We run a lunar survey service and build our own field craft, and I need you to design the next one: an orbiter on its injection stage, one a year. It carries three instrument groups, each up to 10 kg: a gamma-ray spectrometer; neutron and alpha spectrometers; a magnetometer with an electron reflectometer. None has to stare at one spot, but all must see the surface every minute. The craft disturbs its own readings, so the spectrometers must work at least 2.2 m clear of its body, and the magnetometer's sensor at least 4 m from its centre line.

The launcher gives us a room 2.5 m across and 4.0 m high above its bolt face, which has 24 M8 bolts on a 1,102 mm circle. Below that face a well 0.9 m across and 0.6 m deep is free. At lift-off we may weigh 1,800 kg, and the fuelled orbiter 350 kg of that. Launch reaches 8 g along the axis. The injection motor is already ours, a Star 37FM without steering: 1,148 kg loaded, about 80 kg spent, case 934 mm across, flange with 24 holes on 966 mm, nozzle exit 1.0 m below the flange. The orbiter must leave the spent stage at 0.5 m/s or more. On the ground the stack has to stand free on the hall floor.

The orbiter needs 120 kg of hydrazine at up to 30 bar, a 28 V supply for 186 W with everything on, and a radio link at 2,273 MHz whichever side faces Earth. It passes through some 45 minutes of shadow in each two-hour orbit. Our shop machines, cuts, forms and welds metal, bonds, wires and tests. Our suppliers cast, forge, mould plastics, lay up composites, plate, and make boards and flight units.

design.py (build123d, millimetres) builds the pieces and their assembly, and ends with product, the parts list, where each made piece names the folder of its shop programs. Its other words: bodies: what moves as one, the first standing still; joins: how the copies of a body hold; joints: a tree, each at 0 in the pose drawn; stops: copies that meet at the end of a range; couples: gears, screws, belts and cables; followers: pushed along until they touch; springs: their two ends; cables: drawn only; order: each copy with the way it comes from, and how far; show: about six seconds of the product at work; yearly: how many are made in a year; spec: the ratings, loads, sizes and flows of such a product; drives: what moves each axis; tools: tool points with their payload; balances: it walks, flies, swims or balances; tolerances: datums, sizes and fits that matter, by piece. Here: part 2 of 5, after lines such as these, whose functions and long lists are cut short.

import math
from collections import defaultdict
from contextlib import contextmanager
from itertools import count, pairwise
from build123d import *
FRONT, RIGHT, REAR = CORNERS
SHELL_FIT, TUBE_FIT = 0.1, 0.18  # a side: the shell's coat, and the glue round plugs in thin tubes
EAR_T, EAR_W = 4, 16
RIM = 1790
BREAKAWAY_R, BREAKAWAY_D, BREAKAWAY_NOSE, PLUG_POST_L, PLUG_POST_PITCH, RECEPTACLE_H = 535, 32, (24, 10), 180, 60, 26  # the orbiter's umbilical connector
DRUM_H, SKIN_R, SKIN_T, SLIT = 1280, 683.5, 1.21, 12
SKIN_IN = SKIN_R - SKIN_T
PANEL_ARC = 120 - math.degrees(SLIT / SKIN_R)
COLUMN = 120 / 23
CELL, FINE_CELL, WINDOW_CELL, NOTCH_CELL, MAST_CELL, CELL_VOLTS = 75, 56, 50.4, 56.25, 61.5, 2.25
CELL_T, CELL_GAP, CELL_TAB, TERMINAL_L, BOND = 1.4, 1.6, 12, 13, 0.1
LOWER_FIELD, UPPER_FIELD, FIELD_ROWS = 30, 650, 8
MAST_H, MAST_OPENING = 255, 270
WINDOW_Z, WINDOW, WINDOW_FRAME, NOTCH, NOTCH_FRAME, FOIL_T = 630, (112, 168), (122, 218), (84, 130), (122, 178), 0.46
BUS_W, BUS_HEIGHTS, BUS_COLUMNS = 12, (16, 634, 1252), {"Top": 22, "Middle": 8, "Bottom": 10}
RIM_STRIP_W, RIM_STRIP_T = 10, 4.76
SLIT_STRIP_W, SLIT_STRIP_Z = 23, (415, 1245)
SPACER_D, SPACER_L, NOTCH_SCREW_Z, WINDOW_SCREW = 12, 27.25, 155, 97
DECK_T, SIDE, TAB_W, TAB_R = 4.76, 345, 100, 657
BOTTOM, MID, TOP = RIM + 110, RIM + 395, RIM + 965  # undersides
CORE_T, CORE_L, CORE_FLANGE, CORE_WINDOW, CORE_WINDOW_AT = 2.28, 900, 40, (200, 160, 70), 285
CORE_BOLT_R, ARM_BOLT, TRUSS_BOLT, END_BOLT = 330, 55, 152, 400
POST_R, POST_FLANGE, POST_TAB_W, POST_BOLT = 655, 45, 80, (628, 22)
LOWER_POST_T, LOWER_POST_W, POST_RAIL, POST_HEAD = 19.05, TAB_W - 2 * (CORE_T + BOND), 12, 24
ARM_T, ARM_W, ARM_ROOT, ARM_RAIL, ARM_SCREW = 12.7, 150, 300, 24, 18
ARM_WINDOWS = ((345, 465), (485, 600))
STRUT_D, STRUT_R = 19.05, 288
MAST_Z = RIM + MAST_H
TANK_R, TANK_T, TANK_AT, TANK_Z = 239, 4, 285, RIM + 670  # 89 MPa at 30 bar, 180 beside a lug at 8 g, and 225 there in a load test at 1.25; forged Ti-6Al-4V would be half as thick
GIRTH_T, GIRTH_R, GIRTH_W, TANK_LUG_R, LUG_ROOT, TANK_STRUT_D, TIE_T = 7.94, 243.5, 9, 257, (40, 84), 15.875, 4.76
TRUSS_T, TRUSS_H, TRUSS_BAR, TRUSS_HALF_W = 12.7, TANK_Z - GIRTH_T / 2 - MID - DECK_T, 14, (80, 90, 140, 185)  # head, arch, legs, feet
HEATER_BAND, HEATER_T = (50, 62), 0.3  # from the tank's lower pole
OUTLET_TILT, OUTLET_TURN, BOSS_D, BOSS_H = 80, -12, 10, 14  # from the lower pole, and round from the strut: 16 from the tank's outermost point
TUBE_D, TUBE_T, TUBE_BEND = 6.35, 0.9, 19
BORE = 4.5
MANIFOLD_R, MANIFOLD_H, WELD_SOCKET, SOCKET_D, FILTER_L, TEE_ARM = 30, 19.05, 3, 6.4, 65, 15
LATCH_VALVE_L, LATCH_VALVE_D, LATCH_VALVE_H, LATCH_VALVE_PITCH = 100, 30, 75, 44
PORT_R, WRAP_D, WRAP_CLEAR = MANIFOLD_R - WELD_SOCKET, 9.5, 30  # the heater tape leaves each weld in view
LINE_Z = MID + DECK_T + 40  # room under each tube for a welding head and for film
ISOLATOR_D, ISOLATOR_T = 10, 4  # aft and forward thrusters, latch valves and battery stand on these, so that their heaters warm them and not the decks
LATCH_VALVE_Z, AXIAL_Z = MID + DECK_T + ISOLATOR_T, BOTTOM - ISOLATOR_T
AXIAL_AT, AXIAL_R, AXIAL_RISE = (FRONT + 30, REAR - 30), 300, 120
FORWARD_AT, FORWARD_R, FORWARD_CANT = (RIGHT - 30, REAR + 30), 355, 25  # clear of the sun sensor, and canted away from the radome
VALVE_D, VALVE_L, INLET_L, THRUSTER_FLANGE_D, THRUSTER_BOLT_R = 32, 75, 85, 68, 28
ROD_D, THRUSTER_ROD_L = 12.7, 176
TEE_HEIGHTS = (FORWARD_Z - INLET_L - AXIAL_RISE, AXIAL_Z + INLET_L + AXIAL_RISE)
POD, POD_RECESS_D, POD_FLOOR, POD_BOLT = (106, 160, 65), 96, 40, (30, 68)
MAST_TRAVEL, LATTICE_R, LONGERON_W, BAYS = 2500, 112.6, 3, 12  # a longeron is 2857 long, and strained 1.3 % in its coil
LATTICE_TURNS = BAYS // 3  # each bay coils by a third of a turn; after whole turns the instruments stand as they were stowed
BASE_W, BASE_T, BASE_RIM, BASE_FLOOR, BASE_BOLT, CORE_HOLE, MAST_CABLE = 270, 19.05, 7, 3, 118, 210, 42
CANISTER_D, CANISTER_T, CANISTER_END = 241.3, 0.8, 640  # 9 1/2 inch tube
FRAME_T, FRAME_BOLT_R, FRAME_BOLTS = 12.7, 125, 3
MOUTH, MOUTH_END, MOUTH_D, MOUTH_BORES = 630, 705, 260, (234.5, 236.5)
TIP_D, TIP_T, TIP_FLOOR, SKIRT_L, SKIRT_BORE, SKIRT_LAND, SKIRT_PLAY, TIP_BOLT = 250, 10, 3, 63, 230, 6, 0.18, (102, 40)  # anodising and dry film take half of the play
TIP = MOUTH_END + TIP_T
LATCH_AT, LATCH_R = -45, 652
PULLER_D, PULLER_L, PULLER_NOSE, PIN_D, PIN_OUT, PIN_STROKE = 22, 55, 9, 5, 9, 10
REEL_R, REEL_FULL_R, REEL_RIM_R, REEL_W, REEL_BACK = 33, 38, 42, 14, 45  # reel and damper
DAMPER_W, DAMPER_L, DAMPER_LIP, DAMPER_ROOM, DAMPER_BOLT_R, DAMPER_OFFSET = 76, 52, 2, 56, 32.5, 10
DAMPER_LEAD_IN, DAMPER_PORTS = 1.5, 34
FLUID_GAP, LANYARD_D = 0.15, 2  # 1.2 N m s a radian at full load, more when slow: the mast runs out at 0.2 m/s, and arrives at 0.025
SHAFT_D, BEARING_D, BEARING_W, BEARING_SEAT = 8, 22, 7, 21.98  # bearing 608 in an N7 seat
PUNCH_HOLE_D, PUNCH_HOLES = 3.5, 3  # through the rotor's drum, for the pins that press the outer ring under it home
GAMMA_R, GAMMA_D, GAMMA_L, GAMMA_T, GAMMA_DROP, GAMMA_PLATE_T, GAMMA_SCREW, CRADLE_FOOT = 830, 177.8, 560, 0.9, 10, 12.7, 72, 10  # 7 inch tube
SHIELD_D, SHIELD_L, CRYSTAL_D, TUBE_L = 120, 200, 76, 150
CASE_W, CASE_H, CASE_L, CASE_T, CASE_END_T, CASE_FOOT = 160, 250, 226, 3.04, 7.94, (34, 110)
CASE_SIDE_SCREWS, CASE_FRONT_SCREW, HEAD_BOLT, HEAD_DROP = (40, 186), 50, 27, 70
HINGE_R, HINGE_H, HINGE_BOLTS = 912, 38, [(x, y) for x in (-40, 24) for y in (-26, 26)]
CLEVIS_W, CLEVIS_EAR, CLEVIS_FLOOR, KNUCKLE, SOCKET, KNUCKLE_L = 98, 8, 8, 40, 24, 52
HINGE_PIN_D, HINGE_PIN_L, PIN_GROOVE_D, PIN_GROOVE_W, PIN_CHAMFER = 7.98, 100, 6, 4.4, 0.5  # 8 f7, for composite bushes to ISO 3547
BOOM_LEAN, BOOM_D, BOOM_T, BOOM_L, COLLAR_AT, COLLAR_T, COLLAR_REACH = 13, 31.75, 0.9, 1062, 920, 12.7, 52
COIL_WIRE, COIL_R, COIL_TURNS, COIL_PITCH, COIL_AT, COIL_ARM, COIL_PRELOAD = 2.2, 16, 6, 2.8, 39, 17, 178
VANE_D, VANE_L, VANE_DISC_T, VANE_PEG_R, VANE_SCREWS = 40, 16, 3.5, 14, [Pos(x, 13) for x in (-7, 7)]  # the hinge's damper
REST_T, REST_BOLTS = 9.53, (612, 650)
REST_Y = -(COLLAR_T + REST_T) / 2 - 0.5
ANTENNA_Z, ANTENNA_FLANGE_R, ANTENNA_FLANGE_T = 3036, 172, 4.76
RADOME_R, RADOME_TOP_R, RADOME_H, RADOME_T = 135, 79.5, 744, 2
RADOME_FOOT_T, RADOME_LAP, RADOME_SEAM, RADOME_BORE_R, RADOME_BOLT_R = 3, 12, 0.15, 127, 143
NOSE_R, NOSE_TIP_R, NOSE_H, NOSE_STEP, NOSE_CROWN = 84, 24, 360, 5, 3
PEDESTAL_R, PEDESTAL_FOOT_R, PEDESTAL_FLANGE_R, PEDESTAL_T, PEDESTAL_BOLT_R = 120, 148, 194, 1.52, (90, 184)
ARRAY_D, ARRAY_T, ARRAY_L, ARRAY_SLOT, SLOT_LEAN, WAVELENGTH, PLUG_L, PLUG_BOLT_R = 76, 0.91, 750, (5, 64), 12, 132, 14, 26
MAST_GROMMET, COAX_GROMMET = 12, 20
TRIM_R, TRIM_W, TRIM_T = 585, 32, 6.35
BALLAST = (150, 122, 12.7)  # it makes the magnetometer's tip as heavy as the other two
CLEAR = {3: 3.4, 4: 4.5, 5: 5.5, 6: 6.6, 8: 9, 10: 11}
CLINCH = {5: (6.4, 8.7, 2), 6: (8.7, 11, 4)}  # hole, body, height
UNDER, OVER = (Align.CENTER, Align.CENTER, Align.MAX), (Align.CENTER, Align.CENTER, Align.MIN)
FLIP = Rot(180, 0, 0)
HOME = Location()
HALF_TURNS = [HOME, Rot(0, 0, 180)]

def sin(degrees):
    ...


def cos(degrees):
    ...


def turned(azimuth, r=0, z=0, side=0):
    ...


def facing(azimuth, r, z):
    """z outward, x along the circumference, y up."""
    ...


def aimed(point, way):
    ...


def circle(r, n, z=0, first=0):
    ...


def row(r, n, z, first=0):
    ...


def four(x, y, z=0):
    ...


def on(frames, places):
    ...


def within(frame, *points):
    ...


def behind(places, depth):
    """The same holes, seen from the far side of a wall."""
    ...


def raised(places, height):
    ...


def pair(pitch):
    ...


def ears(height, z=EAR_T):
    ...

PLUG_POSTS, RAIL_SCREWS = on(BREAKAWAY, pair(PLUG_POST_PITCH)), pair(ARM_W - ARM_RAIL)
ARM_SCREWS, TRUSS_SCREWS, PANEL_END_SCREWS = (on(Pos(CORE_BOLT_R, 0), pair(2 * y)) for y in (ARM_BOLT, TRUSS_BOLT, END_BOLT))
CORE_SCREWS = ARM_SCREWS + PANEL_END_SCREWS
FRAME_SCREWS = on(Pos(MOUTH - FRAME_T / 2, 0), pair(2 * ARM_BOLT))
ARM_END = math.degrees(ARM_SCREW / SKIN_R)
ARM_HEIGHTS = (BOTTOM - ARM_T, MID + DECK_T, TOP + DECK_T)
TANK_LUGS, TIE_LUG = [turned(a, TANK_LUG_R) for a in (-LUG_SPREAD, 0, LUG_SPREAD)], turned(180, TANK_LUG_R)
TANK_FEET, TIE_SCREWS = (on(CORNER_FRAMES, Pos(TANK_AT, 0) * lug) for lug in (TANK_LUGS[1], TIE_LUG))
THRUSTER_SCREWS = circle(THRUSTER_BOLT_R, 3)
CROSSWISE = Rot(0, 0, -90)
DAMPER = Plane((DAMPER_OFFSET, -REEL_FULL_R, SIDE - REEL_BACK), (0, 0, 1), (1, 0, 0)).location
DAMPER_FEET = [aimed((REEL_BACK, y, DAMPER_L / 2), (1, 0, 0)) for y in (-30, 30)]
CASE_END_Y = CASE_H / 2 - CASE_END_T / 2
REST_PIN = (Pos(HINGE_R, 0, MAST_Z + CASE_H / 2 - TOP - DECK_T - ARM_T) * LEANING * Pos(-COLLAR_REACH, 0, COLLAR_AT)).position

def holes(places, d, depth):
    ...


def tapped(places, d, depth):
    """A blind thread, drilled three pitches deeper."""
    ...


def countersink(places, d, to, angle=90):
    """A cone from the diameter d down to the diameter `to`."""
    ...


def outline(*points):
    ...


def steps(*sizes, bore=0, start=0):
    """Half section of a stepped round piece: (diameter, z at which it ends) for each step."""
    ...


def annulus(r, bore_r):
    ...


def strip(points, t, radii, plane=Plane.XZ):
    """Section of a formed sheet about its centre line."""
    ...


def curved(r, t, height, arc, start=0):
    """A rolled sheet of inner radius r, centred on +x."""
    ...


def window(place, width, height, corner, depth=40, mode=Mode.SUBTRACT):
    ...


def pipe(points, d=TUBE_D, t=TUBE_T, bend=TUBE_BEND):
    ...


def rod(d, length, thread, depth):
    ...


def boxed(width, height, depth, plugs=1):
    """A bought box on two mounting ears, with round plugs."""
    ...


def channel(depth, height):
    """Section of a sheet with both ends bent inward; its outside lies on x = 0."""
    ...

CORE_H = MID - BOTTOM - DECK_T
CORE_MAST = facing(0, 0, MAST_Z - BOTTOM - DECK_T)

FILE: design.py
def make_core_panel():  # a tab at each end is bonded to a lower post
    relief, faces = 3 * CORE_T, []
    for depth in (0, CORE_T):
        end = turned(60, POST_BOLT[0] + LOWER_POST_T / 2, side=depth - TAB_W / 2).position
        faces.append([(-depth, 0), (-depth, ((SIDE - depth) * sin(60) - TAB_W / 2 + depth) / cos(60)), (end.X - SIDE, end.Y)])
    with BuildPart() as part:
        extrude(channel(CORE_FLANGE, CORE_H), CORE_L / 2, both=True)
        with BuildSketch(Plane.XY.offset(relief)) as web:
            Polygon(*faces[0], *faces[1][::-1], align=None)
            for (_, knee, _), radius in zip(faces, (CORE_T, 2 * CORE_T)):
                fillet(web.vertices().sort_by_distance(knee)[0], radius)
            mirror(about=Plane.XZ)
        extrude(amount=CORE_H - 2 * relief)
        holes(on(Pos(-SIDE, 0, CORE_H), CORE_SCREWS), CLINCH[5][0], CORE_H)
        holes(on(Pos(-SIDE, 0, CORE_H), TRUSS_SCREWS), CLINCH[5][0], CORE_T)
        holes([CORE_MAST], CORE_HOLE, CORE_T)
        holes(on(CORE_MAST, four(BASE_BOLT, BASE_BOLT)), CLINCH[5][0], CORE_T)
        for side in (-1, 1):
            window(CORE_MAST * Pos(side * CORE_WINDOW_AT, 0), *CORE_WINDOW)
    return part.part


NOTCH_SEAT = facing(0, LOWER_POST_T / 2, RIM + NOTCH_SCREW_Z - BOTTOM - DECK_T)


def make_lower_post():  # a frame that carries a third of the orbiter down to a separation foot
    with BuildPart() as part:
        with BuildSketch(Plane.YZ) as sketch:
            Rectangle(LOWER_POST_W, CORE_H, align=(Align.CENTER, Align.MIN))
            with Locations((0, POST_RAIL)):
                Rectangle(LOWER_POST_W - 2 * POST_RAIL, CORE_H - POST_RAIL - POST_HEAD, align=(Align.CENTER, Align.MIN), mode=Mode.SUBTRACT)
            Rectangle(16, NOTCH_SEAT.position.Z + 9, align=(Align.CENTER, Align.MIN))
            fillet([v for v in sketch.vertices() if 0 < v.Y < CORE_H - 1 and abs(v.X) < LOWER_POST_W / 2 - 1], 4)
        extrude(amount=LOWER_POST_T / 2, both=True)
        holes(behind(pair(2 * POST_BOLT[1]), 0), CLEAR[6], POST_RAIL + 1)
        tapped(raised(pair(2 * POST_BOLT[1]), CORE_H), 6, 14)
        holes([NOTCH_SEAT], CLEAR[4], LOWER_POST_T)
    return part.part


UPPER_POST_H, UPPER_POST_SCREWS = TOP - MID - DECK_T, on(Pos(POST_BOLT[0] - POST_R, 0), pair(2 * POST_BOLT[1]))
POD_SEAT = facing(0, 0, RIM + WINDOW_Z - MID - DECK_T)


def make_upper_post():
    t, relief = CORE_T / 2, 3 * CORE_T
    with BuildPart() as part:
        extrude(channel(POST_FLANGE, UPPER_POST_H), POST_TAB_W / 2, both=True)
        sides = [(-POST_FLANGE, t - TAB_W / 2), (-t, t - TAB_W / 2), (-t, TAB_W / 2 - t), (-POST_FLANGE, TAB_W / 2 - t)]
        extrude(strip(sides, CORE_T, 2 * [1.5 * CORE_T], Plane.XY.offset(relief)), UPPER_POST_H - 2 * relief, dir=(0, 0, 1))
        holes(raised(UPPER_POST_SCREWS, CORE_T), CLEAR[6], CORE_T)
        holes(raised(UPPER_POST_SCREWS, UPPER_POST_H), CLINCH[6][0], CORE_T)
        holes(on(POD_SEAT, pair(2 * WINDOW_SCREW) + four(*POD_BOLT)), CLEAR[4], CORE_T)
        holes([POD_SEAT], VALVE_D + 8, CORE_T)
    return part.part


def make_radial_arm():  # origin on the spin axis
    with BuildPart() as part:
        with BuildSketch() as sketch:
            with Locations((ARM_ROOT, 0)):
                Rectangle(SKIN_R, ARM_W, align=(Align.MIN, Align.CENTER))
            Circle(SKIN_IN, mode=Mode.INTERSECT)
            fillet(sketch.vertices(), 6)
            for near, far in ARM_WINDOWS:
                with Locations(((near + far) / 2, 0)):
                    RectangleRounded(far - near, ARM_W - 2 * ARM_RAIL, 15, mode=Mode.SUBTRACT)
        extrude(amount=ARM_T)
        holes(raised(ARM_SCREWS + FRAME_SCREWS, ARM_T), CLEAR[5], ARM_T)
        holes([Pos(x, side * REST_Y, ARM_T) for x in REST_BOLTS for side in (-1, 1)], CLEAR[4], ARM_T)
        holes(on([Pos(r, 0, ARM_T) for r in (BREAKAWAY_R, TRIM_R)], RAIL_SCREWS), 4, ARM_T)
        tapped([facing(side * ARM_END, SKIN_IN, ARM_T / 2) for side in (-1, 1)], 4, 10)
    return part.part


def make_trim_weight():
    with BuildPart() as part:
        with BuildSketch():
            RectangleRounded(TRIM_W, ARM_W, 6)
        extrude(amount=TRIM_T)
        holes(raised(RAIL_SCREWS, TRIM_T), CLEAR[4], TRIM_T)
    return part.part


def make_core_strut():  # a hoist eye in its top lifts the middle deck, on which the tanks stand
    return rod(STRUT_D, TOP - MID - DECK_T, 8, 18)


def make_spacer():
    with BuildPart() as part:
        revolve(steps((SPACER_D, SPACER_L), bore=4), Axis.Z)
    return part.part


def make_notch_spacer():
    return rod(ROD_D, POST_R + SPACER_L - POST_BOLT[0] - LOWER_POST_T / 2, 4, 11)


# ---------------------------------------------------------------- propulsion

OUTLET_ON_DOME = Rot(0, 0, -OUTLET_TURN) * Rot(0, OUTLET_TILT, 0) * Pos(0, 0, TANK_R)
OUTLET = Pos(0, 0, -GIRTH_T / 2) * FLIP * OUTLET_ON_DOME


def dome():
    with BuildSketch(Plane.XZ) as sketch:
        Circle(TANK_R)
        Circle(TANK_R - TANK_T, mode=Mode.SUBTRACT)
        Rectangle(TANK_R, TANK_R, align=Align.MIN, mode=Mode.INTERSECT)
    revolve(sketch.sketch, Axis.Z)
    holes([Pos(0, 0, TANK_R)], BOSS_D + 0.1, 5)


def make_upper_tank_dome():
    with BuildPart() as part:
        dome()
    return part.part


def make_lower_tank_dome():  # the outlet lies just under the outboard equator, where the spin settles the fuel; on the ground it drains at the pole
    with BuildPart() as part:
        dome()
        holes([OUTLET_ON_DOME], BOSS_D + 0.1, 5)
    return part.part


def make_tank_girth():  # each lug has a wide root, which spreads its moment along the welds
    with BuildPart() as part:
        with BuildSketch():
            Circle(GIRTH_R)
            for places, (back, half) in ((TANK_LUGS, LUG_ROOT), ([TIE_LUG], (26, 34))):
                with Locations(*places):
                    Polygon((-back, -half), (6, -9), (6, 9), (-back, half), align=None)
                    Circle(11)
            Circle(GIRTH_R - GIRTH_W, mode=Mode.SUBTRACT)
        extrude(amount=GIRTH_T / 2, both=True)
        holes(raised(TANK_LUGS, GIRTH_T / 2), CLEAR[6], GIRTH_T)
        holes(raised(TIE_LUG, GIRTH_T / 2), 4, GIRTH_T)
    return part.part


def make_tank_boss():
    with BuildPart() as part:
        revolve(steps((BOSS_D, 0), (18, 3), (BOSS_D, BOSS_H), bore=BORE, start=-TANK_T), Axis.Z)
    return part.part


def make_latch_valve():  # origin under its foot; it stays shut from fuelling until the orbiter is free, and is drawn open
    height = LINE_Z - LATCH_VALVE_Z
    with BuildPart() as part:
        with BuildSketch():
            RectangleRounded(LATCH_VALVE_D + 4, LATCH_VALVE_PITCH + 12, 5)
        extrude(amount=EAR_T)
        Cylinder(LATCH_VALVE_D / 2, LATCH_VALVE_H, align=OVER)
        with Locations(aimed((0, 0, height), (1, 0, 0))):
            Cylinder(TUBE_D / 2, LATCH_VALVE_L)
            Cylinder(BORE / 2, LATCH_VALVE_L, mode=Mode.SUBTRACT)
        holes(raised(pair(LATCH_VALVE_PITCH), EAR_T), CLEAR[4], EAR_T)
    return part.part


def make_fill_valve():
    with BuildPart() as part:
        revolve(steps((TUBE_D, 4), (14, 16), (10, 22)), Axis.Z)
        holes([FLIP], BORE, 12)
    return part.part


def make_pressure_transducer():
    with BuildPart() as part:
        revolve(steps((TUBE_D, 20), (19, 80), (12, 90)), Axis.Z)
        holes([FLIP], BORE, 25)
    return part.part


def make_fuel_filter():
    with BuildPart() as part:
        revolve(steps((TUBE_D, 15), (19, FILTER_L - 12), (TUBE_D, FILTER_L), bore=BORE), Axis.Z)
    return part.part


def make_fuel_tee(stem=TEE_ARM):  # its stem points down
    with BuildPart() as part:
        for d, mode in ((9, Mode.ADD), (BORE, Mode.SUBTRACT)):
            Cylinder(d / 2, 2 * TEE_ARM, rotation=(0, 90, 0), mode=mode)
            with Locations((0, 0, -TEE_ARM)):
                Cylinder(d / 2 - 0.25, stem, align=OVER, mode=mode)
    return part.part


def make_fuel_cross():
    return make_fuel_tee(2 * TEE_ARM)


def make_tank_strut():
    return rod(TANK_STRUT_D, TRUSS_H, 6, 14)


def make_tank_truss():  # it stands on a core panel, astride the arm, and braces two tanks
    (head, arch, leg, toe), top = TRUSS_HALF_W, TRUSS_H - POST_HEAD
    with BuildPart() as part:
        with BuildSketch(Plane.YZ):
            Polygon((arch, 0), (toe, 0), (toe, TRUSS_T), (leg, TRUSS_T), (head, TRUSS_H), (0, TRUSS_H), (0, top - 20), align=None)
            with BuildSketch(mode=Mode.SUBTRACT) as pocket:
                Polygon((arch - 2, 40), (leg - 6 - TRUSS_BAR, 40), (head + 5 - TRUSS_BAR, top), (8, top), align=None)
                fillet(pocket.vertices(), 6)
            mirror(about=Plane.YZ)
        extrude(amount=TRUSS_T / 2, both=True)
        holes(raised(pair(2 * TRUSS_BOLT), TRUSS_T), CLEAR[5], TRUSS_T)
        tapped(raised(pair(2 * (turned(60, TANK_AT) * TANK_LUGS[0]).position.Y), TRUSS_H), 6, 14)
    return part.part


def make_tank_tie():  # joins the three tanks round the forward riser
    with BuildPart() as part:
        extrude(annulus(TANK_AT - TANK_LUG_R + 8, 8), TIE_T)
        holes(raised(TIE_SCREWS, TIE_T), CLEAR[4], TIE_T)
    return part.part


def make_tank_heater():  # a band of foil on the lower dome
    with BuildPart() as part:
        with BuildSketch(Plane.XZ):
            Circle(TANK_R + BOND + HEATER_T)
            Circle(TANK_R + BOND, mode=Mode.SUBTRACT)
            Polygon((0, 0), *((2 * TANK_R * sin(a), 2 * TANK_R * cos(a)) for a in HEATER_BAND[::-1]), align=None, mode=Mode.INTERSECT)
        revolve(axis=Axis.Z)
    return part.part


MANIFOLD_PORTS, MANIFOLD_ENDS = row(MANIFOLD_R, 6, 0, FRONT), raised([HOME, FLIP], MANIFOLD_H / 2)
MANIFOLD_HOLES = [(MANIFOLD_PORTS + MANIFOLD_ENDS, SOCKET_D, WELD_SOCKET), (MANIFOLD_ENDS[:1], BORE, MANIFOLD_H), (MANIFOLD_PORTS, 3, MANIFOLD_R - 1)]


def make_fuel_manifold():  # a drilled socket locates each tube for its weld
    with BuildPart() as part:
        with BuildSketch():
            RegularPolygon(MANIFOLD_R, 6, major_radius=False, rotation=FRONT + 30)
        extrude(amount=MANIFOLD_H / 2, both=True)
        for places, d, depth in MANIFOLD_HOLES:
            holes(places, d, depth)
        countersink(raised(MANIFOLD_PORTS + MANIFOLD_ENDS, -WELD_SOCKET), SOCKET_D, 2, 118)
    return part.part


OUTLET_END, OUTLET_ELBOW = map(tuple, within(turned(60, TANK_AT, TANK_Z - LINE_Z) * OUTLET, (0, 0, BOSS_H), (0, 0, BOSS_H + 45)))
SIDE_INLET, SIDE_RISE = POST_R + POD_FLOOR - INLET_L, RIM + WINDOW_Z - LINE_Z
TANK_LINE = [(PORT_R + LATCH_VALVE_L + FILTER_L, 0, 0), (235, 0, 0), (285, 420, 0), (*OUTLET_ELBOW[:2], 0), OUTLET_ELBOW, OUTLET_END]
SIDE_LINE = [(PORT_R, 0, 0), (85, 0, 0), (350 * cos(30), 350 * sin(30), 0), (SIDE_INLET - 32, 0, 0), (SIDE_INLET - 32, 0, SIDE_RISE), (SIDE_INLET, 0, SIDE_RISE)]
AXIAL_LINE, FORWARD_LINE = ([(TEE_ARM, 0, 0), (r, 0, 0), (r, 0, AXIAL_RISE)] for r in (AXIAL_R, FORWARD_R))
RISER_FOOT = MANIFOLD_H / 2 - WELD_SOCKET
RISERS = [abs(z - LINE_Z) - TEE_ARM - RISER_FOOT for z in TEE_HEIGHTS]
HEATED = {"Tank line": TANK_LINE, "Side line": SIDE_LINE, "Axial line": AXIAL_LINE, "Forward line": FORWARD_LINE,
          "Forward riser": [(0, 0, 0), (0, 0, RISERS[0])], "Aft riser": [(0, 0, 0), (0, 0, RISERS[1])]}


def make_fuel_line(points):
    with BuildPart() as part:
        pipe(points)
    return part.part


def make_tank_line():
    return make_fuel_line(TANK_LINE)


def make_side_line():
    return make_fuel_line(SIDE_LINE)


def make_axial_line():
    return make_fuel_line(AXIAL_LINE)


def make_forward_line():
    return make_fuel_line(FORWARD_LINE)


def wrapped(line):
    """The corners of a line's heater; it leaves out a short leg at an end."""
    points = [Vector(p) for p in HEATED[line]]
    for _ in range(2):
        if len(points) > 2 and (points[1] - points[0]).length < WRAP_CLEAR + 2 * TUBE_BEND:
            points.pop(0)
        points = [points[0] + (points[1] - points[0]).normalized() * WRAP_CLEAR, *points[1:]][::-1]
    return points


def make_line_heater(line):  # tape wound on the tube under foil; the wrap round its ends and the valves is left out
    with BuildPart() as part:
        pipe(wrapped(line), WRAP_D, (WRAP_D - TUBE_D) / 2 - BOND)
    return part.part


def make_tube(d, t, length):
    with BuildPart() as part:
        extrude(annulus(d / 2, d / 2 - t), length)
    return part.part


def make_forward_riser():
    return make_tube(TUBE_D, TUBE_T, RISERS[0])


def make_aft_riser():
    return make_tube(TUBE_D, TUBE_T, RISERS[1])


def thruster_body(bed_end):
    """Inlet, solenoid valve, flange, thermal standoff and catalyst bed; origin on the flange's seat."""
    revolve(steps((TUBE_D, -VALVE_L), (VALVE_D, 0), (THRUSTER_FLANGE_D, EAR_T), (14, 20), (34, bed_end), start=-INLET_L), Axis.Z)
    holes(raised(THRUSTER_SCREWS, EAR_T), CLEAR[4], EAR_T)


def make_axial_thruster():
    with BuildPart() as part:
        thruster_body(58)
        revolve(outline((0, 58), (17, 58), (6, 68), (18, 110), (0, 110)), Axis.Z)
        revolve(outline((0, -INLET_L), (BORE / 2, -INLET_L), (BORE / 2, 68), (17, 110), (0, 110)), Axis.Z, mode=Mode.SUBTRACT)
    return part.part


def make_forward_thruster():  # its nozzle leans to -x
    nozzle = Pos(0, 0, 48) * Rot(0, -FORWARD_CANT, 0)
    with BuildPart() as part:
        thruster_body(58)
        revolve(nozzle * outline((0, 0), (6, 0), (6, 20), (18, 62), (0, 62)), Axis(nozzle))
        revolve(nozzle * outline((0, 0), (2, 0), (2, 20), (17, 62), (0, 62)), Axis(nozzle), mode=Mode.SUBTRACT)
        holes([Pos(0, 0, -INLET_L) * FLIP], BORE, INLET_L + 52)
    return part.part


def make_side_thruster():  # its nozzle turns to -x
    nozzle = Pos(0, 0, 40) * Rot(0, -90, 0)
    with BuildPart() as part:
        thruster_body(55)
        revolve(nozzle * outline((0, 0), (6, 0), (6, 20), (13, 54), (0, 54)), Axis((0, 0, 40), (1, 0, 0)))
        revolve(nozzle * outline((0, 0), (2, 0), (2, 20), (12, 54), (0, 54)), Axis((0, 0, 40), (1, 0, 0)), mode=Mode.SUBTRACT)
        holes([Pos(0, 0, -INLET_L) * FLIP], BORE, INLET_L + 44)
    return part.part


def make_thruster_rod():
    return rod(ROD_D, THRUSTER_ROD_L, 4, 10)


def make_thermal_isolator():
    with BuildPart() as part:
        revolve(steps((ISOLATOR_D, ISOLATOR_T), bore=CLEAR[4]), Axis.Z)
    return part.part


def make_thruster_pod():
    width, height, depth = POD
    with BuildPart() as part:
        Box(*POD, align=OVER)
        fillet(part.edges().filter_by(Axis.Z), 6)
        with BuildSketch(Plane.XY.offset(POD_FLOOR)):
            Circle(POD_RECESS_D / 2)
            Polygon((-width, -22), (0, -22), (0, 22), (-width, 22), align=None)
        extrude(amount=depth, mode=Mode.SUBTRACT)
        window(HOME, width - 10, 2 * POD_BOLT[1] - 16, 12, 2 * (POD_FLOOR - 9))
        holes([Pos(0, 0, POD_FLOOR)], VALVE_D + 4, POD_FLOOR)
        holes(raised(THRUSTER_SCREWS, POD_FLOOR), 4, 10)
        tapped(on(four(*POD_BOLT), FLIP), 4, 10)
    return part.part


# ---------------------------------------------------------------- drum: three panels, each centred on a corner of the core

PANEL_EDGE_SCREWS = [facing(side * (60 - ARM_END), SKIN_R, z + ARM_T / 2 - RIM) for side in (-1, 1) for z in ARM_HEIGHTS]
NOTCH_SCREW = [facing(0, SKIN_R, NOTCH_SCREW_Z)]
WINDOW_SCREWS = on(facing(0, SKIN_R, WINDOW_Z), pair(2 * WINDOW_SCREW))


def make_panel(thruster):
    with BuildPart() as part:
        curved(SKIN_IN, SKIN_T, DRUM_H, PANEL_ARC)
        for side in (-1, 1):
            window(facing(side * 60, SKIN_R, MAST_H), MAST_OPENING, MAST_OPENING, MAST_OPENING / 2)
        window(facing(0, SKIN_R, 0), NOTCH[0], 2 * NOTCH[1], 8)
        holes(PANEL_EDGE_SCREWS + NOTCH_SCREW, CLEAR[4], 2 * SKIN_T)
        if thruster:
            window(facing(0, SKIN_R, WINDOW_Z), *WINDOW, 8)
            holes(WINDOW_SCREWS, CLEAR[4], 2 * SKIN_T)
    return part.part


def make_window_panel():
    return make_panel(True)


def make_plain_panel():
    return make_panel(False)


def arc_of(width):
    return math.degrees(width / SKIN_R)


def make_window_frame():
    with BuildPart() as part:
        curved(SKIN_R, FOIL_T, WINDOW_FRAME[1], arc_of(WINDOW_FRAME[0]), WINDOW_Z - WINDOW_FRAME[1] / 2)
        window(facing(0, SKIN_R, WINDOW_Z), *WINDOW, 8)
        holes(WINDOW_SCREWS, CLEAR[4], 1)
    return part.part


def make_notch_frame():
    with BuildPart() as part:
        curved(SKIN_R, FOIL_T, NOTCH_FRAME[1], arc_of(NOTCH_FRAME[0]))
        window(facing(0, SKIN_R, 0), NOTCH[0], 2 * NOTCH[1], 8)
        holes(NOTCH_SCREW, CLEAR[4], 1)
    return part.part


def make_slit_strip():  # two flank the slit behind the folded boom
    with BuildPart() as part:
        curved(SKIN_R, FOIL_T, SLIT_STRIP_Z[1] - SLIT_STRIP_Z[0], arc_of(SLIT_STRIP_W), SLIT_STRIP_Z[0])
        holes([facing(0, SKIN_R, ARM_HEIGHTS[2] + ARM_T / 2 - RIM)], 10, 1)
    return part.part


def make_bus_strip(columns):
    with BuildPart() as part:
        curved(SKIN_R + BOND, FOIL_T, BUS_W, columns * COLUMN - arc_of(CELL_GAP))
    return part.part


def make_rim_strip(arc):
    with BuildPart() as part:
        curved(SKIN_IN - BOND - RIM_STRIP_W, RIM_STRIP_W, RIM_STRIP_T, arc)
    return part.part


LOWER_RIM_ARC = PANEL_ARC / 2 - arc_of(NOTCH[0] / 2)

def module_tabs(columns, rows, pitch):
    """The middles of its two terminals: minus below, plus above."""
    r, azimuth, out = SKIN_R + BOND + FOIL_T, (columns - 1) / 2 * COLUMN, TERMINAL_L / 2 - 1
    return turned(-azimuth, r, -out), turned(azimuth, r, rows * pitch - CELL_GAP + out)


def make_solar_module(columns, rows, pitch):
    """Strings of flat cells under cover glass, each cell on its bed of adhesive; origin on the spin axis."""
    width, tab_r = math.radians(COLUMN) * SKIN_R - CELL_GAP, SKIN_R + BOND + CELL_T / 2
    strings = [(k - (columns - 1) / 2) * COLUMN for k in range(columns)]
    with BuildPart() as part:
        with BuildSketch():
            with Locations((SKIN_R + BOND + CELL_T, 0)):
                Rectangle(10, width, align=(Align.MAX, Align.CENTER))
            Circle(SKIN_R + BOND, mode=Mode.SUBTRACT)
        cell = extrude(amount=pitch - CELL_GAP, mode=Mode.PRIVATE)
        with Locations(*[turned(azimuth, 0, k * pitch) for azimuth in strings for k in range(rows)]):
            add(cell)
        if rows > 1:
            with Locations(*[turned(azimuth, tab_r, k * pitch) for azimuth in strings for k in range(1, rows)]):
                Box(0.4, CELL_TAB, CELL_GAP, align=UNDER)  # the interconnect from each cell to the next
        with Locations(*[turned(azimuth + COLUMN / 2, tab_r, (k + 0.5) * pitch) for azimuth in strings[:-1] for k in {0, rows - 1}]):
            Box(0.4, CELL_GAP + 2, CELL_TAB)  # at both ends the columns are joined in parallel
        with Locations(*module_tabs(columns, rows, pitch)):
            Box(0.4, CELL_TAB, TERMINAL_L, align=(Align.MIN, Align.CENTER, Align.CENTER))
    return part.part


# columns, rows, pitch of the rows
MODULES = {"Solar module": (8, FIELD_ROWS, CELL), "Narrow solar module": (2, FIELD_ROWS, CELL), "Solar module over notch": (2, FIELD_ROWS, NOTCH_CELL),
           "Solar module over window": (2, 10, WINDOW_CELL), "Solar module under window": (2, 6, FINE_CELL),
           "Solar module over mast": (2, 15, FINE_CELL), "Solar module under mast": (2, 1, MAST_CELL)}
# A string runs up one column. Two modules in series make 16 cells and 36 V between the bottom and top bus strips
OVER_MAST, UNDER_MAST, OVER_WINDOW, UNDER_WINDOW, OVER_NOTCH = MAST_H + 155, LOWER_FIELD + 5, BUS_HEIGHTS[2] - 1 - 10 * WINDOW_CELL, NOTCH_FRAME[1] + 5, LOWER_FIELD + 2 * CELL


# ---------------------------------------------------------------- masts: z runs outward along the mast, y is up

def make_mast_base():
    with BuildPart() as part:
        with BuildSketch():
            RectangleRounded(BASE_W, BASE_W, 15)
        extrude(amount=BASE_RIM)
        Cylinder(CANISTER_D / 2 - CANISTER_T - TUBE_FIT, BASE_T, align=OVER)
        holes([Pos(0, 0, BASE_T)], 2 * (LATTICE_R + 2.2), BASE_T - BASE_FLOOR)
        holes(four(BASE_BOLT, BASE_BOLT, BASE_RIM), CLEAR[5], BASE_RIM)
        holes(raised(on(Pos(0, 0, -SIDE) * DAMPER, DAMPER_FEET), BASE_FLOOR), CLEAR[5], BASE_FLOOR)
        holes([Pos(0, 0, BASE_FLOOR)], 25, BASE_FLOOR)  # the lanyard, from any place on its reel
        holes([Pos(-MAST_CABLE, 0, BASE_FLOOR)], MAST_GROMMET, BASE_FLOOR)
    return part.part


def make_canister():
    return make_tube(CANISTER_D, CANISTER_T, CANISTER_END - SIDE - BASE_RIM)


def make_canister_frame():
    low, high = BOTTOM - MAST_Z, MID + DECK_T - MAST_Z
    with BuildPart() as part:
        with BuildSketch():
            Circle(MOUTH_D / 2 + 4)
            with Locations((0, (low + high) / 2)):
                RectangleRounded(ARM_W, high - low, 4)
            Circle(CANISTER_D / 2 + 0.4, mode=Mode.SUBTRACT)
        extrude(amount=FRAME_T)
        holes(circle(FRAME_BOLT_R, FRAME_BOLTS, FRAME_T, 30), CLEAR[4], FRAME_T)
        tapped([aimed((x, y, FRAME_T / 2), (0, y, 0)) for x in (-ARM_BOLT, ARM_BOLT) for y in (low, high)], 5, 14)
    return part.part


def make_canister_mouth():
    with BuildPart() as part:
        revolve(steps((MOUTH_D, 38), (TIP_D - 2, MOUTH_END - MOUTH), bore=MOUTH_BORES[0]), Axis.Z)
        holes([Pos(0, 0, MOUTH_END - MOUTH)], MOUTH_BORES[1], SKIRT_L - SKIRT_LAND)
        chamfer(part.edges().group_by(Axis.Z)[-1].sort_by(SortBy.RADIUS)[0], 1)
        holes([FLIP], CANISTER_D + 2 * TUBE_FIT, CANISTER_END - MOUTH)
        tapped(on(circle(FRAME_BOLT_R, FRAME_BOLTS, 0, 30), FLIP), 4, 10)
        holes([facing(LATCH_AT, MOUTH_D / 2, LATCH_R - MOUTH)], 12, 15)
    return part.part


def make_tip_plate():  # origin on the canister's mouth; two close lands hold the instrument for launch, and come free together
    skirt, land = (bore - SKIRT_PLAY for bore in MOUTH_BORES)
    with BuildPart() as part:
        revolve(steps((skirt, -SKIRT_LAND), (land, 0), (TIP_D, TIP_T), start=-SKIRT_L), Axis.Z)
        chamfer(part.edges().group_by(Axis.Z)[0] + part.edges().group_by(Axis.Z)[-1], 1)
        holes([Pos(0, 0, -SKIRT_L) * FLIP], SKIRT_BORE, SKIRT_L)
        holes([FLIP], 2 * LATTICE_R - 32, TIP_T - TIP_FLOOR)
        holes(four(*TIP_BOLT, TIP_T), 5, TIP_T)
        holes(circle(MAST_CABLE, 4, TIP_T), MAST_GROMMET, TIP_T)
        holes([Pos(0, 0, TIP_T)], LANYARD_D + 0.5, TIP_T)  # the lanyard is knotted outside
        holes(row(skirt / 2, 4, LATCH_R - MOUTH_END, LATCH_AT), PIN_D + 0.2, 4)
    return part.part


def make_coilable_mast():  # three square longerons, coiled, with a batten frame at each bay; the diagonal cords are left out
    length, ring = MOUTH_END - SIDE - BASE_FLOOR, 5
    coil = length - ring
    with BuildPart() as part:
        with BuildLine() as line:
            Helix(coil / LATTICE_TURNS, coil, LATTICE_R, center=(0, 0, ring / 2), lefthand=True)
        with BuildSketch(Plane(line.line @ 0, (1, 0, 0), line.line % 0)):
            Rectangle(LONGERON_W, LONGERON_W)
        longeron = sweep(is_frenet=True, mode=Mode.PRIVATE)
        with PolarLocations(0, 3):
            add(longeron)
        with BuildSketch(*[Plane.XY.offset(ring / 2 + k * coil / BAYS) for k in range(1, BAYS)]):
            RegularPolygon(LATTICE_R + 2, 3)
            RegularPolygon(LATTICE_R - 5, 3, mode=Mode.SUBTRACT)
        extrude(amount=1, both=True)
        for z in (0, coil):
            extrude(Pos(0, 0, z) * annulus(LATTICE_R + 2, LATTICE_R - 9), ring)
    return part.part


def make_pin_puller():  # origin on its shoulder; the pin points to -z
    with BuildPart() as part:
        revolve(steps((12, 0), (PULLER_D, PULLER_L), start=-PULLER_NOSE), Axis.Z)
        holes([Pos(0, 0, -PULLER_NOSE) * FLIP], PIN_D + 0.05, PULLER_NOSE + 12 + PIN_STROKE)
    return part.part


def make_puller_pin():
    with BuildPart() as part:
        revolve(steps((PIN_D, 12), start=-PULLER_NOSE - PIN_OUT), Axis.Z)
        chamfer(part.edges().group_by(Axis.Z)[0], 0.5)
    return part.part


DAMPER_FLOOR = DAMPER_LIP + 3 * BEARING_W
ROTOR_TOP = DAMPER_L - 7
REEL_FACE = -DAMPER_OFFSET + REEL_W / 2
REEL_END = -DAMPER_OFFSET - REEL_W / 2 - 12
REEL_PIN = facing(0, 9, REEL_END + 5)


def make_damper_housing():
    with BuildPart() as part:
        with BuildSketch() as sketch:
            with Locations((REEL_BACK, 0)):
                Rectangle(REEL_BACK + DAMPER_W / 2, DAMPER_W, align=(Align.MAX, Align.CENTER))
            fillet(sketch.vertices().group_by(Axis.X)[0], 20)
        extrude(amount=DAMPER_L)
        top = [Pos(0, 0, DAMPER_L)]
        holes(top, BEARING_D - 3, DAMPER_L)
        holes(top, BEARING_SEAT, DAMPER_L - DAMPER_LIP)
        holes(top, DAMPER_ROOM, DAMPER_L - DAMPER_FLOOR)
        countersink(top, DAMPER_ROOM + 2 * DAMPER_LEAD_IN * sin(30) / cos(30), DAMPER_ROOM - 1, 60)
        tapped(circle(DAMPER_BOLT_R, 4, DAMPER_L, 45), 3, 6)
        tapped(DAMPER_FEET, 5, 10)
    return part.part


def make_damper_cover():  # it goes on dry; 200,000 cSt silicone fluid is then drawn in under vacuum through its two ports
    spigot = DAMPER_ROOM - 0.1
    with BuildPart() as part:
        revolve(steps((spigot, -4.4), (DAMPER_ROOM - 3.2, -1.75), (spigot, 0), (DAMPER_W - 2, 3), start=-6), Axis.Z)
        chamfer(part.edges().group_by(Axis.Z)[0], 0.6)
        holes(circle(DAMPER_BOLT_R, 4, 3, 45), CLEAR[3], 3)
        holes(raised(pair(DAMPER_PORTS), 3), 5, 9)
    return part.part


def make_expansion_bellows():  # in one port; it takes the 0.7 mL by which the fluid grows over 100 K
    with BuildPart() as part:
        revolve(steps((5, 0), (11, 4), (16, 22), start=-8), Axis.Z)
        holes([Pos(0, 0, -8) * FLIP], 2, 16)
    return part.part


def make_fill_screw():  # shuts the other port
    return make_button_screw(5, 8)


def make_damper_rotor():
    with BuildPart() as part:
        revolve(steps((SHAFT_D, DAMPER_FLOOR), (11.5, DAMPER_FLOOR + 1), (DAMPER_ROOM - 2 * FLUID_GAP, ROTOR_TOP), start=REEL_END), Axis.Z)
        chamfer(part.edges().group_by(Axis.Z)[0], 0.5)
        holes([REEL_PIN], 3, 18)
        holes(circle(BEARING_D / 2, PUNCH_HOLES, ROTOR_TOP), PUNCH_HOLE_D, ROTOR_TOP - DAMPER_FLOOR)
    return part.part


def make_lanyard_reel():
    back = REEL_FACE - REEL_W
    with BuildPart() as part:
        revolve(steps((18, back - 2), (2 * REEL_RIM_R, back), (2 * REEL_R, REEL_FACE), (2 * REEL_RIM_R, REEL_FACE + 2), (11.5, DAMPER_LIP), bore=SHAFT_D + 0.02, start=REEL_END), Axis.Z)
        holes([REEL_PIN], 3, 18)
        holes([Pos(REEL_R + LANYARD_D, 0, back - 2) * FLIP], LANYARD_D + 0.5, 2)  # for the lanyard's knot
    return part.part


def make_lanyard():  # 3.1 m lie on the reel in two layers and 0.4 m run to the tip, so that 2.5 turns stay on at full travel
    with BuildPart() as part:
        revolve(steps((2 * REEL_R + 4 * LANYARD_D, REEL_FACE), bore=2 * REEL_R, start=REEL_FACE - REEL_W), Axis.Z)
    return part.part


# ---------------------------------------------------------------- instruments

GAMMA_SCREWS = [facing(90 + side * GAMMA_SCREW, GAMMA_D / 2, 0) for side in (-1, 1)]  # about the cylinder, +y toward the mast
GAMMA_LEVELS = [Pos(0, 0, GAMMA_DROP + side * TIP_BOLT[1]) for side in (-1, 1)]
GAMMA_CABLE_AT = 180 - math.degrees(math.acos(MAST_CABLE / (GAMMA_D / 2)))
FEED_THROUGH, FEED_THROUGH_D, FEED_THROUGH_L = facing(GAMMA_CABLE_AT, GAMMA_D / 2, GAMMA_DROP), 12, 5
HORN, CRADLE_HALF_W, CRADLE_COVER_W = 6, GAMMA_D / 2 - 16, 40


def make_gamma_housing():
    with BuildPart() as part:
        revolve(steps((GAMMA_D, GAMMA_L / 2), bore=GAMMA_D - 2 * GAMMA_T, start=-GAMMA_L / 2), Axis.Z)
        holes(on(GAMMA_LEVELS, GAMMA_SCREWS), CLEAR[5], 3)
        holes([FEED_THROUGH], FEED_THROUGH_D + BOND, 4)
    return part.part


def make_gamma_feed_through():  # origin on the housing; it is potted in with black epoxy, so that no light gets in
    with BuildPart() as part:
        revolve(steps((FEED_THROUGH_D, 0), (18, 2), (FEED_THROUGH_D, FEED_THROUGH_L), start=-FEED_THROUGH_L), Axis.Z)
    return part.part


def make_gamma_cap():  # origin on the housing's end; its thickness makes this tip as heavy as the neutron tip
    d = GAMMA_D - 2 * (GAMMA_T + TUBE_FIT)
    with BuildPart() as part:
        revolve(steps((d, -2), (12, 28), start=-16), Axis.Z)
        holes([Pos(0, 0, -16) * FLIP], d - 4, 9)
    return part.part


def make_gamma_ring():  # it touches at three pads, so that the thin tube gives if its bore is tight
    r = GAMMA_D / 2 - GAMMA_T - BOND
    with BuildPart() as part:
        with BuildSketch():
            Circle(r - 3)
            with Locations(*[turned(azimuth, r - 5) for azimuth in (90 - GAMMA_SCREW, 90 + GAMMA_SCREW, 270)]):
                Rectangle(20, 24)
            Circle(r, mode=Mode.INTERSECT)
            Circle(SHIELD_D / 2 + 0.2, mode=Mode.SUBTRACT)
        extrude(amount=GAMMA_PLATE_T / 2, both=True)
        holes([turned(GAMMA_CABLE_AT, (r + SHIELD_D / 2) / 2, GAMMA_PLATE_T / 2)], 12, GAMMA_PLATE_T)
        tapped(raised(GAMMA_SCREWS, r - GAMMA_D / 2), 5, 11)
    return part.part


def make_gamma_cradle():  # about the cylinder
    reach, foot, r = GAMMA_R - TIP, CRADLE_FOOT, GAMMA_D / 2
    with BuildPart() as part:
        with BuildSketch():
            Circle(r + HORN)
            Rectangle(2 * (r + HORN), 2 * reach, align=(Align.CENTER, Align.MAX), mode=Mode.SUBTRACT)
            Polygon((-CRADLE_HALF_W, reach), (-CRADLE_HALF_W, 40), (CRADLE_HALF_W, 40), (CRADLE_HALF_W, reach), align=None)
            with Locations((0, reach - foot / 2)):
                Rectangle(2 * TIP_BOLT[0] + 16, foot)
            Circle(r, mode=Mode.SUBTRACT)
        extrude(amount=GAMMA_PLATE_T / 2, both=True)
        holes(raised(GAMMA_SCREWS, HORN), CLEAR[5], HORN + 1)
        holes([aimed((side * TIP_BOLT[0], reach, 0), (0, 1, 0)) for side in (-1, 1)], CLEAR[5], foot)
    return part.part


def make_cradle_cover():
    with BuildPart() as part:
        Box(CRADLE_COVER_W, 2 * TIP_BOLT[1] + GAMMA_PLATE_T, FOIL_T, align=OVER)
    return part.part


def make_gamma_shield():
    with BuildPart() as part:
        Cylinder(SHIELD_D / 2, SHIELD_L)
        holes([Pos(0, 0, SHIELD_L / 2)], CRYSTAL_D + 0.2, (SHIELD_L + CRYSTAL_D) / 2)
    return part.part


def make_gamma_crystal():
    with BuildPart() as part:
        Cylinder(CRYSTAL_D / 2 - 2.5, CRYSTAL_D)
    return part.part


def make_photomultiplier():  # with its preamplifier and high-voltage base
    with BuildPart() as part:
        revolve(steps((CRYSTAL_D, 70), (52, TUBE_L - 35), (62, TUBE_L)), Axis.Z)
    return part.part


# The case of the magnetic package and of the neutron package: z outward from the tip plate
SIDE_SCREWS = [aimed((CASE_W / 2, side * CASE_END_Y, z), (1, 0, 0)) for side in (-1, 1) for z in CASE_SIDE_SCREWS]
FRONT_SCREWS = four(CASE_FRONT_SCREW, CASE_END_Y, CASE_L + CASE_T)
CASE_END = Plane((0, CASE_H / 2, 0), (0, 0, 1), (0, 1, 0)).location  # x outward, z out of the case
END_SCREWS = [Pos(HINGE_R - TIP + x, y) for x, y in HINGE_BOLTS]
STACK = Pos(80, 0, -CASE_END_T) * FLIP * CROSSWISE
STACK_SIZE, STACK_LIFT = (100, 90, 150), {"magnetometer": BALLAST[2], "neutron": 0}


def make_case_side():
    x, t = CASE_W / 2 - CASE_T / 2, CASE_T / 2
    with BuildPart() as part:
        extrude(strip([(x, CASE_L), (x, t), (CASE_W / 2 + CASE_FOOT[0], t)], CASE_T, [1.5 * CASE_T]), CASE_FOOT[1] / 2, both=True)
        with Locations((x, 0, 3 * CASE_T)):
            Box(CASE_T, CASE_H, CASE_L - 3 * CASE_T, align=OVER)
        holes(SIDE_SCREWS, CLEAR[4], CASE_T)
        holes(four(*TIP_BOLT, CASE_T), CLEAR[5], CASE_T)
    return part.part


def make_case_end():
    with BuildPart() as part:
        Box(CASE_L, CASE_W - 2 * CASE_T, CASE_END_T, align=(Align.MIN, Align.CENTER, Align.MAX))
        holes(END_SCREWS + on(Pos(0, 0, CASE_END_T) * STACK * FLIP, ears(STACK_SIZE[1], 0)), 4, CASE_END_T)
        holes([Pos(HINGE_R - TIP - 8, 0)], 10, CASE_END_T)
        edge = raised(on(HALF_TURNS, SIDE_SCREWS) + FRONT_SCREWS, -CASE_T)
        tapped(on(CASE_END.inverse(), [place for place in edge if place.position.Y > 0]), 4, 10)
    return part.part


def make_case_front(drop):
    with BuildPart() as part:
        Box(CASE_W, CASE_H, CASE_T, align=OVER)
        holes(raised(FRONT_SCREWS, -CASE_L) + on(Pos(0, -drop), four(HEAD_BOLT, HEAD_BOLT, CASE_T)), CLEAR[4], CASE_T)
        holes([Pos(0, -drop, CASE_T)], 16, CASE_T)
    return part.part


def make_magnetic_front():
    return make_case_front(HEAD_DROP)


def make_neutron_front():
    return make_case_front(0)


def make_instrument_electronics():
    return boxed(*STACK_SIZE)


def make_tip_ballast():  # under the electronics; brass, because of the magnetometer
    with BuildPart() as part:
        with BuildSketch():
            RectangleRounded(*BALLAST[:2], 6)
        extrude(amount=BALLAST[2])
        holes(ears(STACK_SIZE[1], BALLAST[2]), CLEAR[4], BALLAST[2])
    return part.part


HEAD_D, HEAD_L = 120, 70
COVER_SCREW = facing(-90, HEAD_D / 2 + 6, -30)


def make_electron_reflectometer():
    with BuildPart() as part:
        revolve(steps((100, 22), (HEAD_D, HEAD_L), (84, HEAD_L + 6)), Axis.Z)
        with BuildSketch(Plane.XZ):
            with Locations((0, HEAD_L + 6)):
                Ellipse(42, 16)
                Rectangle(42, 16, align=Align.MIN, mode=Mode.INTERSECT)
        revolve(axis=Axis.Z)
        holes(on(four(HEAD_BOLT, HEAD_BOLT), FLIP), 4, 12)
    return part.part


def make_reflectometer_cover():
    with BuildPart() as part:
        revolve(steps((HEAD_D + 12, 6), bore=88, start=-46), Axis.Z)
        chamfer(part.edges().group_by(Axis.Z)[-1].sort_by(SortBy.RADIUS)[-1], 3)
        holes([Pos(0, 0, -46) * FLIP], HEAD_D + 0.3, 46)
        holes([COVER_SCREW], 3, 7)
    return part.part


def make_alpha_spectrometer():  # two collimated detectors in each of five faces
    size = 180
    with BuildPart() as part:
        Box(size, size, size, align=OVER)
        chamfer(part.edges(), 4)
        for face in [Pos(0, 0, size), *row(size / 2, 4, size / 2)]:
            for side in (-1, 1):
                window(face * Pos(side * 36, side * 36) * Rot(0, 0, 45), 56, 56, 4, 30)
        holes(on(four(HEAD_BOLT, HEAD_BOLT), FLIP), 4, 12)
    return part.part


def make_neutron_tube():
    with BuildPart() as part:
        with BuildSketch():
            RectangleRounded(80, 68, 8)
        extrude(amount=EAR_T)
        revolve(steps((57, 250)), Axis.Z)
        chamfer(part.edges().group_by(Axis.Z)[-1], 3)
        holes([Pos(x + 8, y, EAR_T) for x, y in HINGE_BOLTS], CLEAR[4], EAR_T)
    return part.part


# ---------------------------------------------------------------- magnetometer boom: x outward, y along the hinge pin

ALONG_PIN = Rot(-90, 0, 0)
COIL_END = COIL_AT - COIL_PITCH * (COIL_TURNS + BOOM_LEAN / 360)
COIL_LEG, COIL_HOOK, COIL_BEND = HINGE_H - 2, COIL_END - KNUCKLE / 2 + 7, 3.5
PIN_SCREW = Pos(0, (CLEVIS_W - CLEVIS_EAR) / 2, HINGE_H + 12)
PIN_GROOVE_AT = PIN_SCREW.position.Y + (HINGE_PIN_L - PIN_GROOVE_W) / 2
VANE = Pos(0, CLEVIS_EAR - CLEVIS_W / 2, HINGE_H) * ALONG_PIN
VANE_GAP = CLEVIS_W / 2 - CLEVIS_EAR - KNUCKLE / 2


def make_hinge_clevis():
    with BuildPart() as part:
        with BuildSketch():
            with Locations((-8, 0)):
                RectangleRounded(80, CLEVIS_W, 4)
        extrude(amount=CLEVIS_FLOOR)
        with Locations(*pair(CLEVIS_W - CLEVIS_EAR)):
            Box(32, CLEVIS_EAR, HINGE_H + 12, align=OVER)
        with Locations((26.5, 0)):  # the stop for the opened boom
            Box(11, 24, HINGE_H - KNUCKLE / 2, align=OVER)
        holes([Pos(x, y, CLEVIS_FLOOR) for x, y in HINGE_BOLTS], CLEAR[4], CLEVIS_FLOOR)
        holes([Pos(-8, 0, CLEVIS_FLOOR)], 10, CLEVIS_FLOOR)
        holes([Pos(COIL_R, COIL_AT, CLEVIS_FLOOR)], COIL_WIRE + 0.5, CLEVIS_FLOOR)
        holes([Pos(0, CLEVIS_W / 2, HINGE_H) * ALONG_PIN], 8, CLEVIS_W)
        holes([PIN_SCREW], 4, 12)
        holes(on(VANE, behind(VANE_SCREWS, CLEVIS_EAR)), CLEAR[4], CLEVIS_EAR)
    return part.part


def make_boom_knuckle():
    with BuildPart() as part:
        with BuildSketch(Plane.XZ):
            Circle(KNUCKLE / 2)
            Rectangle(KNUCKLE, KNUCKLE_L, align=(Align.CENTER, Align.MIN))
            with Locations((-KNUCKLE / 2 - 2, 8)):  # a groove, from which the lead's hole starts square
                Circle(8, mode=Mode.SUBTRACT)
        extrude(amount=KNUCKLE / 2, both=True)
        holes([Pos(0, KNUCKLE / 2) * ALONG_PIN], 10, KNUCKLE)
        holes([Pos(COIL_R, KNUCKLE / 2, COIL_ARM) * ALONG_PIN], COIL_WIRE + 0.5, 10)
        holes([Pos(0, -KNUCKLE / 2, side * VANE_PEG_R) * ALONG_PIN * FLIP for side in (-1, 1)], 4.1, 9)
        holes([Pos(0, 0, KNUCKLE_L)], BOOM_D + 0.25, KNUCKLE_L - SOCKET)
        holes([aimed((-KNUCKLE / 2 - 3, 0, 7), (-1, 0, -1))], 5, 30)  # the sensor's lead
    return part.part


def make_hinge_pin():  # it slides in, and the set screw stands in its groove
    with BuildPart() as part:
        revolve(steps((HINGE_PIN_D, PIN_GROOVE_AT), (PIN_GROOVE_D, PIN_GROOVE_AT + PIN_GROOVE_W), (HINGE_PIN_D, HINGE_PIN_L)), Axis.Z)
        ends = part.edges().group_by(Axis.Z)
        chamfer(ends[0] + ends[-1], PIN_CHAMFER)
    return part.part


def make_hinge_sleeve():
    return make_tube(26.5, 9.15, VANE_GAP - 1.2)


def make_hinge_damper():  # origin on the clevis's ear
    with BuildPart() as part:
        revolve(steps((VANE_D, VANE_L), bore=14), Axis.Z)
        holes(behind(VANE_SCREWS, 0), 4, 12)
    return part.part


def make_hinge_damper_rotor():  # two pegs take it along with the knuckle
    with BuildPart() as part:
        revolve(steps((13.9, VANE_L + 0.2), (VANE_D - 2, VANE_L + 0.2 + VANE_DISC_T), bore=8.1, start=0.2), Axis.Z)
        with Locations(*on(Rot(0, 0, -BOOM_LEAN) * Pos(0, 0, VANE_L + 1), pair(2 * VANE_PEG_R))):
            Cylinder(2, VANE_GAP - VANE_L + 7, align=OVER)
    return part.part


def make_hinge_spring():  # origin on the hinge pin
    arm = within(Rot(0, -BOOM_LEAN, 0) * Pos(COIL_R, COIL_END, 0), (0, 0, 0), (0, 0, COIL_ARM), (0, -COIL_HOOK, COIL_ARM))
    leg, coil = Vector(COIL_R, COIL_AT, -COIL_LEG), Plane.XZ.offset(-COIL_AT) * Helix(COIL_PITCH, COIL_AT - COIL_END, COIL_R)
    with BuildPart() as part:
        with BuildLine() as line:
            Line(leg, (COIL_R, COIL_AT, 0))
            add(coil)
            FilletPolyline(*arm, radius=COIL_BEND)
        with BuildSketch(Plane(leg, z_dir=(0, 0, 1))):
            Circle(COIL_WIRE / 2)
        sweep(path=line.wire(), is_frenet=True)
    return part.part


def make_boom_tube():
    return make_tube(BOOM_D, BOOM_T, BOOM_L - SOCKET)


def make_boom_collar():  # the latch pin enters a slot that runs along the boom, and may lie 3.8 high or low
    slot = PIN_D + 0.4
    with BuildPart() as part:
        with BuildSketch() as sketch:
            Circle(BOOM_D / 2 + 8)
            Rectangle(COLLAR_REACH + 8, COLLAR_T, align=(Align.MAX, Align.CENTER))
            fillet([v for v in sketch.vertices() if -BOOM_D < v.X < 0], 7)
            Circle(BOOM_D / 2 + 0.15, mode=Mode.SUBTRACT)
            with Locations((-COLLAR_REACH, 1 - COLLAR_T / 2)):
                SlotCenterToCenter(COLLAR_T, slot, rotation=90, mode=Mode.SUBTRACT)
        extrude(amount=COLLAR_T / 2, both=True)
    return part.part


def make_sensor_adapter():  # origin on the tube's end
    with BuildPart() as part:
        revolve(steps((BOOM_D - 2 * (BOOM_T + TUBE_FIT), 0), (56, 4), bore=16, start=-22), Axis.Z)
        holes(circle(22.5, 4, 4, 45), CLEAR[4], 4)
    return part.part


def make_magnetometer_sensor():
    with BuildPart() as part:
        Box(84, 124, 72, align=OVER)
        fillet(part.edges(), 8)
        holes(on(circle(22.5, 4, 0, 45), FLIP), 4, 12)
    return part.part


def make_boom_rest():  # one cheek of the fork; origin on the spin axis, level with the top of its arm
    x, z = REST_PIN.X, REST_PIN.Z
    with BuildPart() as part:
        with BuildSketch(Plane.XZ):
            Polygon((REST_BOLTS[0] - 8, 0), (REST_BOLTS[1] + 8, 0), (x + 13, z), (x - 13, z), align=None)
            with Locations((x, z)):
                Circle(14)
        extrude(amount=REST_T / 2, both=True)
        holes([Pos(x, REST_T / 2, z) * ALONG_PIN], 12, REST_T)
        tapped([Pos(at, 0) * FLIP for at in REST_BOLTS], 4, 10)
    return part.part


# ---------------------------------------------------------------- antenna

PEDESTAL_H = ANTENNA_Z - TOP - DECK_T
PEDESTAL_LINE = [(50, PEDESTAL_H - PEDESTAL_T / 2), (PEDESTAL_R, PEDESTAL_H - PEDESTAL_T / 2), (PEDESTAL_FOOT_R, PEDESTAL_T / 2), (PEDESTAL_FLANGE_R, PEDESTAL_T / 2)]
PEDESTAL_RADII = [8, 8]
PEDESTAL_SLOPE, COAX_Z = (PEDESTAL_FOOT_R - PEDESTAL_R) / (PEDESTAL_H - PEDESTAL_T), 40
COAX_HOLE = facing(REAR, PEDESTAL_FOOT_R - PEDESTAL_SLOPE * (COAX_Z - PEDESTAL_T / 2), COAX_Z) * Rot(-math.degrees(math.atan(PEDESTAL_SLOPE)), 0, 0) * Pos(0, 0, PEDESTAL_T / 2)


def radome_r(z):
    return RADOME_R + (RADOME_TOP_R - RADOME_R) * z / RADOME_H


def make_antenna_pedestal():
    with BuildPart() as part:
        revolve(strip(PEDESTAL_LINE, PEDESTAL_T, PEDESTAL_RADII), Axis.Z)
        holes(circle(PEDESTAL_BOLT_R[0], 6, PEDESTAL_H) + circle(PEDESTAL_BOLT_R[1], 8, PEDESTAL_T), CLEAR[4], PEDESTAL_T)
        holes([COAX_HOLE], COAX_GROMMET, 6)
    return part.part


def make_antenna_flange():
    with BuildPart() as part:
        extrude(annulus(ANTENNA_FLANGE_R, COAX_GROMMET / 2), ANTENNA_FLANGE_T)
        holes(circle(PEDESTAL_BOLT_R[0], 6, ANTENNA_FLANGE_T) + circle(RADOME_BOLT_R, 8, ANTENNA_FLANGE_T), 4, ANTENNA_FLANGE_T)
        holes(circle(PLUG_BOLT_R, 3, ANTENNA_FLANGE_T), CLEAR[4], ANTENNA_FLANGE_T)
    return part.part


def radome_inside(foot):
    """Section of the room in the long cone and its nose, down to z = foot."""
    top = RADOME_H + NOSE_H - RADOME_T
    points = [(radome_r(foot), foot), (radome_r(RADOME_H), RADOME_H), (NOSE_R, RADOME_H + NOSE_STEP), (NOSE_TIP_R, top - NOSE_CROWN)]
    return outline((0, foot - NOSE_CROWN), *((r - RADOME_T, z) for r, z in points), (0, top))


def make_radome_half():
    inside = Plane.XZ.to_local_coords(radome_inside(-RADOME_LAP))
    with BuildSketch(Plane.XZ) as wall:
        add(inside)
        offset(amount=RADOME_T)
        add(inside, mode=Mode.SUBTRACT)
        with Locations((0, RADOME_FOOT_T)):
            Rectangle(2 * RADOME_R, 2 * RADOME_H, align=Align.MIN, mode=Mode.INTERSECT)
    with BuildPart() as part:
        revolve(wall.sketch, Axis.Z, 180)
    return part.part
